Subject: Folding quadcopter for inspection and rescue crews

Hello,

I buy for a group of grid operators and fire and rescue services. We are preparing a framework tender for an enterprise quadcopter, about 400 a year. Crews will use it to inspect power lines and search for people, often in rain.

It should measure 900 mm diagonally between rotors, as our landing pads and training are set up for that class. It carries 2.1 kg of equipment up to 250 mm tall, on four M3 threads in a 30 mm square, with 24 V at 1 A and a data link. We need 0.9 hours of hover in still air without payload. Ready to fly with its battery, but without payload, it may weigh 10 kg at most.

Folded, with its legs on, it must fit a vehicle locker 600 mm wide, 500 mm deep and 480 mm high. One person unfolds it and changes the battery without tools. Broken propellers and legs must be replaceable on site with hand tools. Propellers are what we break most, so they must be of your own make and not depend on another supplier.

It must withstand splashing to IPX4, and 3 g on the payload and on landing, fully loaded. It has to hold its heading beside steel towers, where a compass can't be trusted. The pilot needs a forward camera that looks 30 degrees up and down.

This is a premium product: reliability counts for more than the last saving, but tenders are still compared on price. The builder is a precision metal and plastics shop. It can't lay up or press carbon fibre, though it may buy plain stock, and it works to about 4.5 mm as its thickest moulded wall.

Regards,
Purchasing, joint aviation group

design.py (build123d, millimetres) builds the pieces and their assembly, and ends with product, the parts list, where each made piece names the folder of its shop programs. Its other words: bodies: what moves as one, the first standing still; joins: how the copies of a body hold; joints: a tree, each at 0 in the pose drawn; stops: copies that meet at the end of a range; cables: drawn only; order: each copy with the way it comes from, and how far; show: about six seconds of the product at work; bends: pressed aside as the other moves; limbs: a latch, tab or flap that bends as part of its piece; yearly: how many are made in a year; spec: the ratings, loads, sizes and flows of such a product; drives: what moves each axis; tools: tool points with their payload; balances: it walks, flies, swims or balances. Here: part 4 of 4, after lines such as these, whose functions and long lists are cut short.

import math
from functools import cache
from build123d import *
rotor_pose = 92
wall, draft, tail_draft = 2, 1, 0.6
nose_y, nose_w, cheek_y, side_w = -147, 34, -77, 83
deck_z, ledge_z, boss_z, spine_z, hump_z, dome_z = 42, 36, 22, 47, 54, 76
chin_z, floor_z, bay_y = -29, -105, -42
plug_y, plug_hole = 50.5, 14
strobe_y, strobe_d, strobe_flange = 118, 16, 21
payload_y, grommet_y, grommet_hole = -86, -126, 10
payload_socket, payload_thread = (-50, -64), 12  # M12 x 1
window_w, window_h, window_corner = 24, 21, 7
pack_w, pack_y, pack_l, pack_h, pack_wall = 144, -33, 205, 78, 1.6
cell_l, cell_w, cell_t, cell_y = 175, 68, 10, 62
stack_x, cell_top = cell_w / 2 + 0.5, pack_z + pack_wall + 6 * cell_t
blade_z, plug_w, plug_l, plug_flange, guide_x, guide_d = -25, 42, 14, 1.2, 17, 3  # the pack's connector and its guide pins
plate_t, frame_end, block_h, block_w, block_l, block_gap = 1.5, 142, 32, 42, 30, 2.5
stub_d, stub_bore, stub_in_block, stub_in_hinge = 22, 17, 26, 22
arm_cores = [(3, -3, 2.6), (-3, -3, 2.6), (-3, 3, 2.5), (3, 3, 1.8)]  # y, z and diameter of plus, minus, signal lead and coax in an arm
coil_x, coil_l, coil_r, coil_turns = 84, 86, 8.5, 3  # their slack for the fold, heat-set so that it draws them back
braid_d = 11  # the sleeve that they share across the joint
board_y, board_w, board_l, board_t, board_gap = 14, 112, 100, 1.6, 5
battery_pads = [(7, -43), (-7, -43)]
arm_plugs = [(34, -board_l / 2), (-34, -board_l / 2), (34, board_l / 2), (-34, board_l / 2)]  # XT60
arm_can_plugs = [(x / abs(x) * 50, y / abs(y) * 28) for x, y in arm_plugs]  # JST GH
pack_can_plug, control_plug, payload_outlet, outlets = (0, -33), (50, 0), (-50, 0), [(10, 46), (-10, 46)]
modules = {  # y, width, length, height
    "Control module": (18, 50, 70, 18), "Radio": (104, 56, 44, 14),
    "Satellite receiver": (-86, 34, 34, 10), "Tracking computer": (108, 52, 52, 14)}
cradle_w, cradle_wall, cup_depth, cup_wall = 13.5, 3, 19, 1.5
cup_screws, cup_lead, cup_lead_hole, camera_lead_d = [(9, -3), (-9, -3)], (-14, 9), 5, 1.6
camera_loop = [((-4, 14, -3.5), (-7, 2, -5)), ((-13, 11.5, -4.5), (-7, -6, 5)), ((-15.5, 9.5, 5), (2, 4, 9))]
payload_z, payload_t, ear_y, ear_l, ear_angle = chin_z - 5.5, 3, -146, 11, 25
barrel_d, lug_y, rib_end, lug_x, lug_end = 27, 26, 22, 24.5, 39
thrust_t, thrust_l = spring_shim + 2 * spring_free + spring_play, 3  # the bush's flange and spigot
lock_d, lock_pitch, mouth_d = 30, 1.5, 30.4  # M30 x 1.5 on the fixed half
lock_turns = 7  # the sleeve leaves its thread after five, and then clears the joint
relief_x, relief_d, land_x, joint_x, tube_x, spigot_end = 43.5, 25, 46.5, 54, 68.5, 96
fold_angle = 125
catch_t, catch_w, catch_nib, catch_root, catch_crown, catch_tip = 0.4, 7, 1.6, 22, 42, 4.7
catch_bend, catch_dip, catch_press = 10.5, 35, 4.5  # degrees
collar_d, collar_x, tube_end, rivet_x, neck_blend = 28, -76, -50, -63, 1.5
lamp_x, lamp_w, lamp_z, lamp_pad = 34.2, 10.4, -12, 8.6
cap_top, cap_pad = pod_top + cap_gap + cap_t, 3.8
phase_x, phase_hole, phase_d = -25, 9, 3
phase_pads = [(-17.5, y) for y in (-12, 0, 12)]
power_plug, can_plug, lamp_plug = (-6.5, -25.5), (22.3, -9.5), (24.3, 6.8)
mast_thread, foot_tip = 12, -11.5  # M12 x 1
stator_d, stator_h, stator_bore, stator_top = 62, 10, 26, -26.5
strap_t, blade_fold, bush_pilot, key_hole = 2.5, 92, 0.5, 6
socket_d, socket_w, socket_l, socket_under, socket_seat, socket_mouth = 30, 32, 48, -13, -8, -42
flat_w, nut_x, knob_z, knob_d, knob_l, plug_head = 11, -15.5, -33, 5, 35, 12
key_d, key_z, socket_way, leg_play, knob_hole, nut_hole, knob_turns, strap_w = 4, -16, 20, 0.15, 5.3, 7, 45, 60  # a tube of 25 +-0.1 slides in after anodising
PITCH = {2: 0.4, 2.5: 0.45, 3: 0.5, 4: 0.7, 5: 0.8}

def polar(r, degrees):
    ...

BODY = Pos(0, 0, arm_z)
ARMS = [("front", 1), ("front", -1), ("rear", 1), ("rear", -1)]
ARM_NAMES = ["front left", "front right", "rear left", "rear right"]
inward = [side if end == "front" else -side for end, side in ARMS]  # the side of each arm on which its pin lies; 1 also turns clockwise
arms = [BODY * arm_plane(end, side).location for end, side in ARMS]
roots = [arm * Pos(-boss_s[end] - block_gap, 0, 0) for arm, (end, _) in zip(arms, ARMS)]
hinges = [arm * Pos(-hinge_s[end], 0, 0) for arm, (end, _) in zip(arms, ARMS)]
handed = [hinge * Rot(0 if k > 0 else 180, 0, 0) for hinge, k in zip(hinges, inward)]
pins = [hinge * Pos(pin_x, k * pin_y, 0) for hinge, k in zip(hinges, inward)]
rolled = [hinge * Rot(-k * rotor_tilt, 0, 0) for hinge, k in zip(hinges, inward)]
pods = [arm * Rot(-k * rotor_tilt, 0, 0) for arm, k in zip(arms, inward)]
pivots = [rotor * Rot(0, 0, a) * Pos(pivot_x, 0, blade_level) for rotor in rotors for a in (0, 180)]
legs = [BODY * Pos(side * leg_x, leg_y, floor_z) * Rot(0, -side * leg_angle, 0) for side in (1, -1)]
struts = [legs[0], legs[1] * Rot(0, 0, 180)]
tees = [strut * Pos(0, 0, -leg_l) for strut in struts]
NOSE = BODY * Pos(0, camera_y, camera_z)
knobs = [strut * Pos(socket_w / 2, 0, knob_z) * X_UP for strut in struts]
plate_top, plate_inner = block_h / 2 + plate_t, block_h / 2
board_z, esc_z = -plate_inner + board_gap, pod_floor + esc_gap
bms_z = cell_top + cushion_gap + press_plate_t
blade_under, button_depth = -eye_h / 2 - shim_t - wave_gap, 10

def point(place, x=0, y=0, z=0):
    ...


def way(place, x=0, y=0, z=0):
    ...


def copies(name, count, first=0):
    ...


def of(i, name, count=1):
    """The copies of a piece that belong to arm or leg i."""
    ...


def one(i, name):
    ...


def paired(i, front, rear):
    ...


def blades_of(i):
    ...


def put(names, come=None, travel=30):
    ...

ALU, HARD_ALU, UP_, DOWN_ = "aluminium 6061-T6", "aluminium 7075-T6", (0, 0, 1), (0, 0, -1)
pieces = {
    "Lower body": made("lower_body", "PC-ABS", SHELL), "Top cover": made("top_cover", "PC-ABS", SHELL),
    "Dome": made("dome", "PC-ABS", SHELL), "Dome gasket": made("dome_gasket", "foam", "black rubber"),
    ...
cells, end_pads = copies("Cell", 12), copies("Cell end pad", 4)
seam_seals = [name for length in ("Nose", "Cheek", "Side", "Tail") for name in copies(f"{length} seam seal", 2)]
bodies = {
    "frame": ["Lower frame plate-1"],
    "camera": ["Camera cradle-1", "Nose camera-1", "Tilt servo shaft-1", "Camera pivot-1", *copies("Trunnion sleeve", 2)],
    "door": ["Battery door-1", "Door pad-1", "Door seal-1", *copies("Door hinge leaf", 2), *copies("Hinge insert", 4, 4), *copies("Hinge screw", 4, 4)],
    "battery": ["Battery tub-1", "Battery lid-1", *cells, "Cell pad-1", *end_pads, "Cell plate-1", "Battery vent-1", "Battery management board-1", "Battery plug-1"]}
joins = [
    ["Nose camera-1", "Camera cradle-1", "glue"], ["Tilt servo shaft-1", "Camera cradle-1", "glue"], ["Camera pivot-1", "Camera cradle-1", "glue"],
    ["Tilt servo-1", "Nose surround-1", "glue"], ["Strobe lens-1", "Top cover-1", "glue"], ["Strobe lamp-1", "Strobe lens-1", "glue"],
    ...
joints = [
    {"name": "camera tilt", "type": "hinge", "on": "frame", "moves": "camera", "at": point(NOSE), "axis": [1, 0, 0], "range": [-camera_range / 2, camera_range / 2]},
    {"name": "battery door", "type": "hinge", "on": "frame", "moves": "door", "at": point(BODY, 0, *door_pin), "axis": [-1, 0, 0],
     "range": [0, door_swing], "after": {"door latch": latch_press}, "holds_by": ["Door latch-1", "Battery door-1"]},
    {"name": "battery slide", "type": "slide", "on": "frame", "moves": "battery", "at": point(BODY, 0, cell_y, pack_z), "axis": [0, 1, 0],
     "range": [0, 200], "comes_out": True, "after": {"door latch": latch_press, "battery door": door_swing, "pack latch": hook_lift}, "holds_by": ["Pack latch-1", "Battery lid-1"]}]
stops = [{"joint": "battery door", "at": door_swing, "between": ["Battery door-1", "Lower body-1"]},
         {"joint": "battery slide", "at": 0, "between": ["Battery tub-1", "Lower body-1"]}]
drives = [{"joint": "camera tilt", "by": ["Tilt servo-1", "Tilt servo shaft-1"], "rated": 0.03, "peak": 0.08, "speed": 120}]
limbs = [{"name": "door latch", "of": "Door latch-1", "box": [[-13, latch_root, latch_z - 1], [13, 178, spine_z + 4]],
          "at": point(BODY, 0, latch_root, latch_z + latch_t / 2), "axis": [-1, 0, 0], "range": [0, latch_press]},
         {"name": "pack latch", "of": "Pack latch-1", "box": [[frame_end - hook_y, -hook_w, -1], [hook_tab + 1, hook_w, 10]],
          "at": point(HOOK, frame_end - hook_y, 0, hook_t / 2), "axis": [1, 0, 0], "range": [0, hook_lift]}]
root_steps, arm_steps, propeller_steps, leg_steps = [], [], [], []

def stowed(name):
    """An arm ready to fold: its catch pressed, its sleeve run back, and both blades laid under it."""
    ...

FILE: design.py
for i, name in enumerate(ARM_NAMES):
    pod, out, up, down = pods[i], way(arms[i], x=1), way(pods[i], z=1), way(pods[i], z=-1)
    back, pin_side = way(arms[i], x=-1), way(handed[i], y=1)
    stub_name, tube = paired(i, "Front stub", "Rear stub"), paired(i, "Front arm tube", "Rear arm tube")
    foot, radome = paired(i, "Front mast foot", "Rear mast foot"), paired(i, "Front mast", "Rear mast")
    aerial, glass = paired(i, "Satellite antenna", "Radio antenna"), paired(i, "Red lens", "Green lens")
    inner_rings, outer_rings = of(i, "Bearing inner ring", 2), of(i, "Bearing outer ring", 2)
    washers, waves, bushes, grommets = of(i, "Blade washer", 4), of(i, "Wave washer", 2), of(i, "Pivot bush", 2), (one(i, "Arm grommet"), one(i + 4, "Arm grommet"))
    n = lambda piece: one(i, piece)
    bodies[f"{name} arm"] = [
        *map(n, ["Moving hinge half", "Tube pin", "Pod housing", "Pod rivet", "Thermal pad", "Controller board", "Lamp board", "Pod cap", "Mast seal", "Mast washer", "Mast nut", "Motor base", "Stator"]),
        n("Pod gasket"), n("Motor grommet"), grommets[1], tube, foot, radome, aerial, glass, *outer_rings, *of(i, "Pod pinch screw", 2), *of(i, "Controller spacer", 3), *of(i, "Controller screw", 3),
        *of(i, "Controller washer", 3), *of(i, "Cap screw", 4), *of(i, "Motor screw", 4)]
    bodies[f"{name} sleeve"] = [n("Lock sleeve"), n("Sleeve ring")]
    bodies[f"{name} rotor"] = [
        *map(n, ["Bell", "Motor shaft", "Magnet yoke", "Magnet set", "Balance ring", "Shaft washer", "Shaft screw", "Propeller hub", "Hub plate"]),
        n("Bearing spacer"), *inner_rings, *washers, *waves, *bushes, *of(i, "Hub screw", 4), *of(i, "Pivot screw", 2)]
    joins += [[stub_name, n("Root block"), "clamp"], [n("Stub pin"), n("Root block"), "press"], [stub_name, n("Fixed hinge half"), "glue"],
              [n("Stub seal"), stub_name, "press"], [tube, n("Moving hinge half"), "glue"], [n("Tube pin"), n("Moving hinge half"), "press"],
              [tube, n("Pod housing"), "clamp"], [glass, n("Pod housing"), "glue"], [n("Lamp board"), glass, "glue"], [radome, foot, "glue"],
              [aerial, foot, "glue"], [n("Motor grommet"), n("Pod housing"), "snap"], [grommets[0], n("Root block"), "press"], [grommets[1], n("Pod housing"), "press"],
              [n("Stator"), n("Motor base"), "glue"], [n("Motor shaft"), n("Bell"), "press"],
              [n("Magnet yoke"), n("Bell"), "glue"], [n("Magnet set"), n("Magnet yoke"), "glue"], [n("Balance ring"), n("Magnet yoke"), "glue"],
              *[[r, n("Motor base"), "glue"] for r in outer_rings], *[[r, n("Motor shaft"), "press"] for r in inner_rings]]
    joints += [
        {"name": f"{name} fold", "type": "hinge", "on": "frame", "moves": f"{name} arm", "at": point(pins[i]), "axis": [0, 0, inward[i]],
         "range": [0, fold_angle], "after": stowed(name), "holds_by": [n("Lock sleeve"), n("Fixed hinge half")]},
        {"name": f"{name} lock", "type": "screw", "on": f"{name} arm", "moves": f"{name} sleeve", "at": point(hinges[i], joint_x), "axis": out,
         "pitch": lock_pitch, "range": [0, 360 * lock_turns], "after": {f"{name} catch": catch_press},  # its thread is on the fixed half; off that, it stays captive on the arm
         "holds_by": [n("Sleeve catch"), n("Lock sleeve")]},
        {"name": f"{name} rotor", "type": "hinge", "on": f"{name} arm", "moves": f"{name} rotor", "at": point(pod, z=stator_top), "axis": up}]
    limbs += [{"name": f"{name} catch", "of": n("Sleeve catch"), "box": [[catch_root + 0.5, -catch_w, -1], [land_x, catch_w, 6]],
               "at": point(hinges[i], catch_root + 0.5, 0, (barrel_d + catch_t) / 2), "axis": way(hinges[i], y=1), "range": [0, catch_press]}]
    stops += [{"joint": f"{name} fold", "at": angle, "between": [n("Moving hinge half"), n("Fixed hinge half")]} for angle in (0, fold_angle)]
    stops += [{"joint": f"{name} lock", "at": 0, "between": [n("Lock sleeve"), n("Moving hinge half")]}]
    # 0.073 N m/A: 14 A steady and 55 A at the controller's limit; 6160 rpm without load
    drives += [{"joint": f"{name} rotor", "by": [n("Stator"), n("Magnet set")], "rated": 1.0, "peak": 4.0, "speed": 6160 * 6}]
    for k, wing in enumerate(blades_of(i)):
        bodies[f"{name} blade {k + 1}"] = [wing]
        joints += [{"name": f"{name} blade {k + 1}", "type": "hinge", "on": f"{name} rotor", "moves": f"{name} blade {k + 1}", "at": point(pivots[2 * i + k]),
                    "axis": up, "range": [-blade_fold, blade_fold], "holds_by": [washers[2 * k + 1], wing]}]
        stops += [{"joint": f"{name} blade {k + 1}", "at": angle, "between": [wing, n("Propeller hub")]} for angle in (-blade_fold, blade_fold)]
    root_steps += [
        {"group": f"{name} root", "steps": [
            put(n("Fixed hinge half")), put(stub_name, back), put(n("Stub seal"), back, 90),
            put(n("Root block"), back, 40), put(n("Stub pin"), UP_), put(n("Block pinch screw"), UP_), put(grommets[0], back)]},
        put(f"@{name} root", UP_, 50)]
    arm_steps += [
        {"group": f"{name} tube", "steps": [put(n("Moving hinge half")), put(tube, out, 40), put(n("Tube pin"), up)]},
        {"put": [n("Hinge bush")], "path": [[0, 0, thrust_l + 0.5], [30 * v for v in pin_side]]},
        put(f"@{name} tube", pin_side, 50), put(n("Hinge washer"), pin_side), *[put(spring, pin_side) for spring in of(i, "Hinge spring", 2)], put(n("Hinge pin"), UP_, 40),
        put(n("Pin washer"), DOWN_), put(n("Pin screw"), DOWN_),
        {"group": f"{name} sleeve", "steps": [put(n("Lock sleeve")), put(n("Sleeve ring"), out)]},
        put(f"@{name} sleeve", out, 220), put(n("Sleeve catch"), back, 10), put(of(i, "Stub washer", 2), UP_), put(of(i, "Stub screw", 2), UP_),
        {"group": f"{name} bell", "steps": [
            put(n("Bell")), put(n("Motor shaft"), down, 40), put(n("Magnet yoke"), up), put(n("Magnet set"), up), put(n("Balance ring"), up)]},
        {"group": f"{name} motor", "steps": [
            put(n("Motor base")), put([outer_rings[0], inner_rings[0]], up), put(n("Bearing spacer"), down), put([outer_rings[1], inner_rings[1]], down), put(n("Stator"), down),
            put(f"@{name} bell", down, 40), put(n("Shaft washer"), up), put(n("Shaft screw"), up)]},
        {"group": f"{name} lamp", "steps": [put(glass), put(n("Lamp board"), back)]},
        {"group": f"{name} pod", "steps": [
            put(n("Pod housing")), put(n("Motor grommet"), up, 50), put(grommets[1], back, 40), put(f"@{name} motor", down), put(of(i, "Motor screw", 4), up, 50), put(n("Thermal pad"), up, 50),
            put(of(i, "Controller spacer", 3), up, 50), put(n("Controller board"), up, 50), put(of(i, "Controller washer", 3), up, 50), put(of(i, "Controller screw", 3), up, 50),
            put(f"@{name} lamp", out)]},
        put(f"@{name} pod", out, 40), put(n("Pod rivet"), up), put(of(i, "Pod pinch screw", 2), way(pod, y=1)),
        {"group": f"{name} cap", "steps": [put(n("Pod cap")), put(n("Mast seal"), up), put(foot, up), put(n("Mast washer"), down), put(n("Mast nut"), down), put(aerial, up), put(radome, up, 70)]},
        put(n("Pod gasket"), up), put(f"@{name} cap", up), put(of(i, "Cap screw", 4), up)]
    propeller_steps += [
        {"group": f"{name} propeller", "steps": [
            put(n("Propeller hub")), put(bushes, down), put(washers[::2], down), put(blades_of(i), down), put(washers[1::2], down), put(waves, down),
            put(n("Hub plate"), down), put(of(i, "Pivot screw", 2), down)]},
        put(f"@{name} propeller", down), put(of(i, "Hub screw", 4), down)]

for i, name in enumerate(("left", "right")):
    tee, socket = tees[i], one(i, "Leg socket")
    halves, nuts = of(i, "Tee half", 2), of(i, "Tee nut", 4)
    n = lambda piece: one(i, piece)
    bodies[f"{name} leg"] = [n("Leg plug"), n("Leg tube"), n("Skid tube"), *halves, *nuts, n("Tee leg bolt"), n("Tee skid bolt"), *of(i, "Tee ear screw", 2), *of(i, "Skid cap", 2)]
    bodies[f"{name} knob"] = [n("Wing screw")]
    joins += [[n("Socket pin"), socket, "press"], [n("Socket nut"), socket, "press"], [n("Leg plug"), n("Leg tube"), "glue"], *[[c, n("Skid tube"), "press"] for c in of(i, "Skid cap", 2)]]
    joints += [
        {"name": f"{name} leg clamp", "type": "screw", "on": "frame", "moves": f"{name} knob", "at": point(knobs[i]), "axis": way(knobs[i], z=1),
         "pitch": PITCH[knob_d], "range": [0, 360 * knob_turns], "comes_out": True},  # free of its nut after eight turns, then pulled out
        {"name": f"{name} leg release", "type": "slide", "on": "frame", "moves": f"{name} leg", "at": point(legs[i], z=socket_mouth), "axis": way(legs[i], z=-1),
         "range": [0, 34], "comes_out": True, "lifted": True, "after": {f"{name} leg clamp": 360 * knob_turns}, "holds_by": [n("Wing screw"), n("Leg plug")]}]
    stops += [{"joint": f"{name} leg release", "at": 0, "between": [n("Leg plug"), socket]}]
    leg_steps += [
        {"group": f"{name} strut", "steps": [put(n("Leg tube")), put(n("Leg plug"), way(tee, z=1), 40)]},
        {"group": f"{name} leg", "steps": [
            put(halves[1]), put(n("Skid tube"), way(tee, x=1)), put(f"@{name} strut", way(tee, x=1)), put(halves[0], way(tee, x=1)),
            put([n("Tee leg bolt"), n("Tee skid bolt"), *of(i, "Tee ear screw", 2)], way(tee, x=1), 40), put(nuts, way(tee, x=-1)),
            put(of(i, "Skid cap", 2)[0], way(tee, y=1)), put(of(i, "Skid cap", 2)[1], way(tee, y=-1))]},
        put(f"@{name} leg", way(tee, z=-1), 45), put(n("Wing screw"), way(knobs[i], z=1), 45)]

AFT, FORE = (0, 1, 0), (0, -1, 0)
order = [
    put("Lower frame plate-1"), put(copies("Glide strip", 2), DOWN_), *root_steps, put(copies("Frame spacer", 10), UP_, 40), put(copies("Lower plate screw", 10), DOWN_),
    put(copies("Leg post", 4), DOWN_), put("Pack latch-1", DOWN_), put(copies("Pack latch screw", 2), DOWN_), put(copies("Pack latch nut", 2), UP_),
    put("Tracking computer-1", UP_, 40), put(copies("Module screw", 2, 6), DOWN_), put("Battery socket-1", DOWN_), put(copies("Socket screw", 2), UP_),
    put(copies("Board spacer", 4), UP_), put("Centre board-1", UP_, 40), put(copies("Board screw", 4), DOWN_), put(copies("Board nut", 4), UP_),
    {"group": "cradle", "steps": [put("Camera cradle-1"), put("Nose camera-1", AFT, 40)]},
    {"group": "nose", "steps": [
        put("Nose surround-1"), put("Nose gasket-1", AFT, 40), put("Camera grommet-1", AFT),
        put("@cradle", FORE), put(copies("Trunnion sleeve", 2), FORE), put(["Tilt servo-1", "Tilt servo shaft-1"], (1, 0, 0)), put("Camera pivot-1", (-1, 0, 0)),
        put("Pivot bearing-1", (-1, 0, 0)), put("Camera bracket-1", AFT), put(copies("Surround screw", 2), AFT)]},
    put("@nose", UP_, 60), put(copies("Bracket screw", 2), UP_), put(copies("Bracket nut", 2), DOWN_),
    {"group": "deck", "steps": [put("Upper frame plate-1"), put([f"{name}-1" for name in list(modules)[:3]], UP_), put(copies("Module screw", 6), DOWN_)]},
    put("@deck", UP_), put(copies("Upper plate screw", 12), UP_), *arm_steps,
    *[{"group": f"{name} socket", "steps": [put(one(i, "Leg socket")), put(one(i, "Socket pin"), way(struts[i], x=1), 40), put(one(i, "Socket nut"), way(struts[i], x=-1))]}
      for i, name in enumerate(("left", "right"))],
    {"group": "hull", "steps": [
        put("Lower body-1"), put(copies("Hinge insert", 4), DOWN_), put(copies("Compression limiter", 20), DOWN_), put("Payload grommet-1", DOWN_),
        put(copies("Payload spacer", 4), DOWN_), put(copies("Bay vent mesh", 2), AFT, 5),
        put("Payload socket-1", DOWN_), put("Payload socket nut-1", UP_, 40), put("Leg strap-1", UP_, 120),
        put("@left socket", DOWN_), put("@right socket", DOWN_), put(copies("Strap screw", 8), UP_, 120),
        put(["Door hinge-1", "Door hinge leaf-1"], DOWN_), put(["Door hinge-2", "Door hinge leaf-2"], DOWN_), put(copies("Hinge screw", 4), DOWN_)]},
    put("@hull", DOWN_, 60), put(copies("Body screw", 8), DOWN_), put(copies("Post screw", 4), DOWN_), put(["Power button-1", "Side plug-1"], UP_, 50),
    {"group": "payload", "steps": [put("Payload plate-1"), put(copies("Payload nut", 4), UP_), put("Laser ranger-1", DOWN_), put(copies("Ranger screw", 2), UP_)]},
    put("@payload", DOWN_), put(copies("Payload screw", 4), DOWN_, 40),
    {"group": "cover", "steps": [
        put("Top cover-1"), put(copies("Compression limiter", 14, 20), UP_, 40), put(["Top vent mesh-1", "Rear vent mesh-1", "Button seal-1"], DOWN_, 60), put(seam_seals, DOWN_),
        put("Strobe lens-1", UP_), put("Strobe lamp-1", DOWN_, 60), put("Door latch-1", DOWN_, 60), put(copies("Latch screw", 2), DOWN_, 60),
        put(["Compass-1", "Identification module-1"], UP_), put("Dome gasket-1", UP_), put("Dome-1", UP_), put(copies("Dome screw", 4), DOWN_, 60)]},
    put("@cover", UP_, 60), put(copies("Cover screw", 14), UP_, 40),
    *[{"group": f"stack {k + 1}", "steps": [put(cells[k]), *[put(cell, UP_) for cell in cells[k + 2::2]], put(end_pads[2 * k], AFT), put(end_pads[2 * k + 1], FORE)]} for k in (0, 1)],
    {"group": "pack", "steps": [
        put("Battery tub-1"), put("@stack 1", UP_, 80), put("@stack 2", UP_, 80), put("Cell pad-1", UP_), put("Cell plate-1", UP_), put("Battery management board-1", UP_),
        put("Battery plug-1", UP_), put("Battery lid-1", UP_), put("Battery vent-1", UP_)]},
    put("@pack", AFT, 240) | {"aside": {"pack latch": [0, 0, 2.2]}},
    {"group": "door", "steps": [put("Battery door-1"), put(copies("Hinge insert", 4, 4), DOWN_), put(["Door pad-1", "Door seal-1"], FORE, 50)]},
    put("@door", AFT, 50) | {"aside": {"door latch": [0, 0, -2.2]}}, put(copies("Hinge screw", 4, 4), DOWN_), *leg_steps, *propeller_steps]

# Supply: the pack's 12 cells give 47.4 V, 57 A steady and 95 A for 3 s, through its protection board, which the power button
#   on the left side switches over two pins of the pack's plug; two 10 AWG leads take that from the socket to the centre board.
# 47.4 V: centre board (XT60) to each motor controller (XT30, which passes through the arm) by two 16 AWG wires, 5 A in hover and 24 A at most;
#   each controller feeds its stator by three silicone leads of 1.5 mm2, 14 A steady and 55 A for seconds, which are soldered to it before it is
#   screwed down; it takes its orders and gives its faults over CAN, whose lead has its screen grounded at the centre board only and carries no return current.
# 12 V, 1 A, twice from the centre board: for the radio, and for the tracking computer with the nose camera.
# 24 V, 1 A, from a current-limited converter of its own with a fused input: the payload socket, which also has CAN and serial lines from the control module and video to the radio.
# 5 V, 1 A, from the centre board, with a second 5 V converter as its backup and nothing else: control module, and through it receiver, compass and identification, 0.88 A in all.
# 5 V, 1 A, from a third converter with a fused input, through the control module's servo rail: ranger, strobe and tilt servo, 0.38 A.
# Each lamp board hangs on its controller's 12 V; each antenna's coax is plugged into its tail (MMCX), and runs through its arm to the receiver or the radio.
# A grey lead, and the 12 V and camera leads, hold several cores, supply and return among them, and end in their plugs
def lead(d, finish, *stations):
    return {"d": d, "finish": finish, "through": [list(station) for station in stations]}


def via(body, place, spot, heading):
    return body, point(place, *spot), way(place, *Vector(heading).normalized())


def inside(spot, heading):
    return via("frame", BODY, spot, heading)


def twin(finish, *stations):
    """A supply pair and a data pair, side by side."""
    return [lead(1.6, finish, *[inside((x + dx, y, z), heading) for (x, y, z), heading in stations]) for dx in (0.9, -0.9)]


def coil(y, z, share):
    """A point of the slack that a lead has in the arm's tube: it opens out into a coil and closes again."""
    r = math.hypot(y, z)
    r += (coil_r - r) * (1 - (2 * share - 1) ** 4) ** 2
    return Vector(coil_x + coil_l * share, *polar(r, math.degrees(math.atan2(z, y)) + 360 * coil_turns * share ** 2 * (3 - 2 * share)))


def tab(side, layer, outer, heading):
    """One of the two tabs on the rear end of a cell."""
    return via("battery", BODY, (side * (50 if outer else 20), cell_y + cell_l / 2, cell_top - (5.5 - layer) * cell_t), heading)


RED, DARK, GREY = "red rubber", "black rubber", "grey rubber"
board_top, esc_top, LEFT, RIGHT = board_z + board_t, esc_z + board_t, (1, 0, 0), (-1, 0, 0)
cables = []
for i, (name, (end, side)) in enumerate(zip(ARM_NAMES, ARMS)):
    arm, pod, fore = f"{name} arm", pods[i], -1 if end == "front" else 1

    def through_arm(core):
        y, z, _ = arm_cores[core]
        slack = [via(arm, rolled[i], coil(y, z, k / 20), coil(y, z, k / 20 + 0.001) - coil(y, z, k / 20 - 0.001)) for k in range(21)]
        return [via("frame", roots[i], (-block_l - 2, y, z), LEFT), via("frame", hinges[i], (stub_in_hinge, y, z), LEFT), *slack, via(arm, pod, (tube_end + 4, y, z), LEFT)]

    (x, y), (cx, cy) = arm_plugs[i], arm_can_plugs[i]
    for k, finish in ((1, RED), (-1, DARK)):
        cables += [lead(2.6, finish, inside((x - k * fore * 3.6, board_y + y, board_top + 4), (0, fore, 0)), *through_arm(k < 0),
                        via(arm, pod, (-22 + 3 * k, -9, 9), (1, -0.8, 0.2)), via(arm, pod, (power_plug[0] + 2.5 * k, power_plug[1], esc_top + 11), DOWN_))]
    cables += [lead(braid_d, DARK, via("frame", hinges[i], (stub_in_hinge, 0, 0), LEFT), via(arm, rolled[i], (coil_x - 4, 0, 0), LEFT))]  # braided sleeve over the four
    cables += [lead(2.5, GREY, inside((cx, board_y + cy, board_top + 2), (side, 0, 0)), inside((side * 62, board_y + cy + fore * 12, -2), (0, fore, 0)),
                    inside((side * 50, board_y + fore * (80 if fore > 0 else 98), 2), (0, fore, 0)), *through_arm(2),
                    via(arm, pod, (6, -12, 1), LEFT), via(arm, pod, (*can_plug, esc_top + 3), (0.3, 0, -1)))]
    start = [inside((side * 8, -69, plate_top + 5), AFT), inside((side * 24, -44, plate_top - 1), (side * 0.5, 0, -1)), inside((side * 40, -72, 4), FORE)] if fore < 0 else [
        inside((side * 28, 88, plate_top + 7), (side, 0, 0)), inside((side * 47, 96, plate_top - 1), (side * 0.4, 0.4, -1))]
    cables += [lead(1.8, DARK, *start, *through_arm(3), via(arm, pod, (-10, 0, -3), LEFT), via(arm, pod, (0, 0, cap_top + foot_tip - 1), UP_))]
    for angle, pad in zip((-60, 180, 60), phase_pads):
        dx, dy = polar(phase_d * 0.6, angle)
        cables += [lead(phase_d, DARK, via(arm, pod, (phase_x + dx, dy, stator_top + 2.5), UP_), via(arm, pod, (phase_x + dx, dy, esc_top), UP_),
                        via(arm, pod, ((phase_x + dx + pad[0]) / 2, (dy + pad[1]) / 2, esc_top + 9), (pad[0] - phase_x - dx, pad[1] - dy, 0)), via(arm, pod, (*pad, esc_top), DOWN_))]
    cables += [lead(1.6, GREY, via(arm, pod, (*lamp_plug, esc_top + 3), UP_), via(arm, pod, (lamp_x - 3.5, 0, 0.4 + lamp_pad), LEFT))]

control_y, control_w, control_l, _ = modules["Control module"]
control_front, control_rear, socket_z = control_y - control_l / 2, control_y + control_l / 2, plate_top + 8
for (x, y), finish in zip(battery_pads, (RED, DARK)):
    k = math.copysign(1, x)
    cables += [lead(4, finish, inside((k * 4.5, -46, -plate_top), UP_), inside((k * 5.5, -38, -1), (0, 1, 0.35)), inside((x, board_y + y, board_top), (0, 0.5, -1))),
               lead(4, finish, via("battery", BODY, (k * 9, pack_y + plug_l, blade_z - 1), AFT), via("battery", BODY, (k * 9, cell_y - 65, bms_z + 4), AFT)),
               lead(4, finish, tab(k, 5, False, AFT), via("battery", BODY, (k * 20, cell_y + 96, cell_top + 1), UP_),
                    via("battery", BODY, (k * 20, cell_y + 86, bms_z + 4), FORE), via("battery", BODY, (k * 20, cell_y + 65, bms_z + 4), FORE)),
               *[lead(2, "nickel", tab(k, layer, layer % 2 == 0, AFT), tab(k, layer + 1, layer % 2 == 0, FORE)) for layer in range(5)]]  # the cells' own flat tabs, welded in series
cables += [
    lead(2, "nickel", tab(1, 0, False, AFT), tab(-1, 0, False, FORE)),  # from one stack of cells to the other
    lead(2, GREY, via("battery", BODY, (0, pack_y + plug_l, blade_z - 1), AFT), via("battery", BODY, (0, cell_y - 65, bms_z + 4), AFT)),  # pack CAN and button lines
    lead(2, GREY, via("battery", BODY, (0, cell_y + cell_l / 2, cell_top - 10), AFT), via("battery", BODY, (0, cell_y + 96, cell_top - 2), UP_),
         via("battery", BODY, (0, cell_y + 86, bms_z + 4), FORE), via("battery", BODY, (0, cell_y + 65, bms_z + 4), FORE)),  # balance leads and thermistors
    *[lead(1.2, finish, inside((side_w - button_depth, plug_y, 2 * k), RIGHT), inside((58, 34, 11 + k), FORE), inside((24, -26, 11 + k), RIGHT),
           inside((9.5 - k, -47, 1), (-0.3, -0.3, -1)), inside((1.2 * k, -48.5, -plate_top), DOWN_)) for k, finish in ((1, RED), (-1, DARK))],  # power button
    lead(2, GREY, inside((0, -44, -plate_top), UP_), inside((0, -32, 4), AFT), inside((0, board_y + pack_can_plug[1], board_top + 3), DOWN_)),  # pack CAN to the centre board
    lead(3, GREY, inside((control_plug[0], board_y, board_top + 2), LEFT), inside((62, board_y, 8), UP_), inside((45, board_y, socket_z), RIGHT), inside((control_w / 2, board_y, socket_z), RIGHT)),  # 5 V and CAN
    lead(2.5, RED, inside((outlets[0][0], board_y + outlets[0][1], board_top + 2), AFT), inside((12, 69, plate_inner - 4), UP_), inside((12, 82, plate_top + 7), AFT)),  # 12 V to the radio
    lead(2.5, RED, inside((outlets[1][0], board_y + outlets[1][1], board_top + 2), AFT), inside((-10, 82, -8), AFT)),  # 12 V to the tracking computer
    lead(2, GREY, inside((0, control_rear, socket_z), AFT), inside((0, 82, socket_z), AFT)),  # control link
    lead(2.5, GREY, inside((-12, 82, plate_top + 7), FORE), inside((-14, 70, plate_inner - 3), DOWN_), inside((-18, 82, -5), AFT)),  # video from the tracking computer
    *twin(GREY, ((0, control_front, socket_z - 3), FORE), ((0, -69, socket_z - 3), FORE)),  # receiver
    *[lead(1.6, GREY, inside((k * 4, control_front, socket_z + 6), FORE), inside((k * 3, -72, 33), FORE), inside((k * 3, -82, deck_z), UP_),
           inside((k * 3, y, deck_z + 5), (0, k, 0))) for k, y in ((1, -70), (-1, -97))],  # identification, compass
    lead(1.6, GREY, inside((8, control_rear, socket_z + 7), AFT), inside((5, 100, 37), AFT), inside((0, strobe_y, spine_z - 4.1), (0, 0.4, 1))),  # strobe
    lead(camera_lead_d, DARK, via("camera", NOSE, (0, 7, 0), AFT), *[via("frame", NOSE, *station) for station in camera_loop],
         *[via("frame", NOSE, (cup_lead[0], cup_depth + y, cup_lead[1]), AFT) for y in (-3, 1.5)], inside((-12, -95, 11), AFT),
         inside((-14, -30, 12), AFT), inside((-6, 50, 12), AFT), inside((0, 82, -4), AFT)),  # camera to the tracking computer
    lead(1.4, GREY, via("frame", NOSE, (window_w + 5, 7, 0), AFT), inside((30, -100, 10), AFT), inside((18, -50, 12), AFT), inside((15, -34, 19), (0, 0.8, 0.6)),
         inside((15, control_front, socket_z), AFT)),  # tilt servo
    *[lead(2, finish, inside((payload_outlet[0] - 6, board_y + 2.5 * k, board_top + 3), RIGHT), inside((-65 - k, -8, -6), FORE), inside((-56 - k, -50, -5), (0.5, -1, 0)),
           inside((payload_socket[0] - 2, payload_socket[1] - 1.5 * k, chin_z + 9.5), DOWN_)) for k, finish in ((1, RED), (-1, DARK))],  # 24 V to the payload socket
    lead(2, GREY, inside((-21, control_front, socket_z), FORE), inside((-36, -42, plate_top), (-0.5, -0.6, -1)),
         inside((payload_socket[0] + 2, payload_socket[1] + 1.5, chin_z + 9.5), DOWN_)),  # its CAN and serial lines
    lead(2, GREY, inside((-22, 82, socket_z), FORE), inside((-42, 40, plate_top), (-0.2, -1, -0.4)), inside((-43, -30, 10), (0, -1, -0.2)),
         inside((payload_socket[0] + 2, payload_socket[1] - 1.5, chin_z + 9.5), DOWN_)),  # its video, to the radio
    *twin(GREY, ((0, -137.5, payload_z - 6), AFT), ((0, grommet_y, payload_z + 2), UP_), ((0, grommet_y, chin_z + wall + 1), UP_), ((0, grommet_y + 9, chin_z + 8), AFT),
          ((0, payload_y, chin_z + 7), (0, 1, 0.2)), ((0, payload_y + 10, -12), (0, 0.5, 1)),
          ((-8, -56, 8), (0, 1, 0.4)), ((-15, -34, 19), (0, 0.8, 0.6)), ((-15, control_front, socket_z), AFT))]  # ranger


def spin(turns, front=0, rear=0):
    return {f"{name} rotor": k * (aside - 360 * turns) + 90 - rotor_pose for name, k, aside in zip(ARM_NAMES, inward, (front, front, rear, rear))}


product = {
    "name": "Folding industrial quadcopter, 900 mm wheelbase",
    "yearly": 400,
    "pieces": pieces, "bodies": bodies, "joins": joins, "joints": joints, "limbs": limbs, "stops": stops, "drives": drives,
    "bends": [["Button seal-1", "Door latch-1"]],
    "tools": [{"on": "Payload plate-1", "at": point(BODY, 0, payload_y, payload_z), "payload_kg": 2.1}],
    "balances": True,
    "cables": cables, "order": order,
    "show": [
        {"move": {**spin(2), "camera tilt": 32}, "seconds": 1.5, "steady": True},
        {"move": {**spin(4, -9, 16), "camera tilt": -25}, "seconds": 1.5, "steady": True},
        {"move": {f"{name} catch": catch_press for name in ARM_NAMES}, "seconds": 0.2},
        {"move": {joint: value for name in ARM_NAMES for joint, value in stowed(name).items()}, "seconds": 0.9},
        {"move": {f"{name} fold": fold_angle for name in ARM_NAMES[:2]}, "seconds": 1.1},
        {"move": {f"{name} fold": 120 for name in ARM_NAMES[2:]}, "seconds": 0.9}],
    "spec": {"grams": 8400, "size": [None, None, 425], "volts": 47.4, "watts": 880, "run_hours": 0.9, "ip": 4, "mates": [["Payload plate-1", "holes 30"]],
             # a rotor's full thrust, the payload at 3 g, and a landing at 3 g on each skid
             "loads": [{"on": "Pod housing-1", "newtons": 65, "way": list(UP_)}, {"on": "Payload plate-1", "newtons": 62, "way": list(DOWN_)},
                       {"on": "Skid tube-1", "newtons": 155, "way": list(UP_)}]},
}
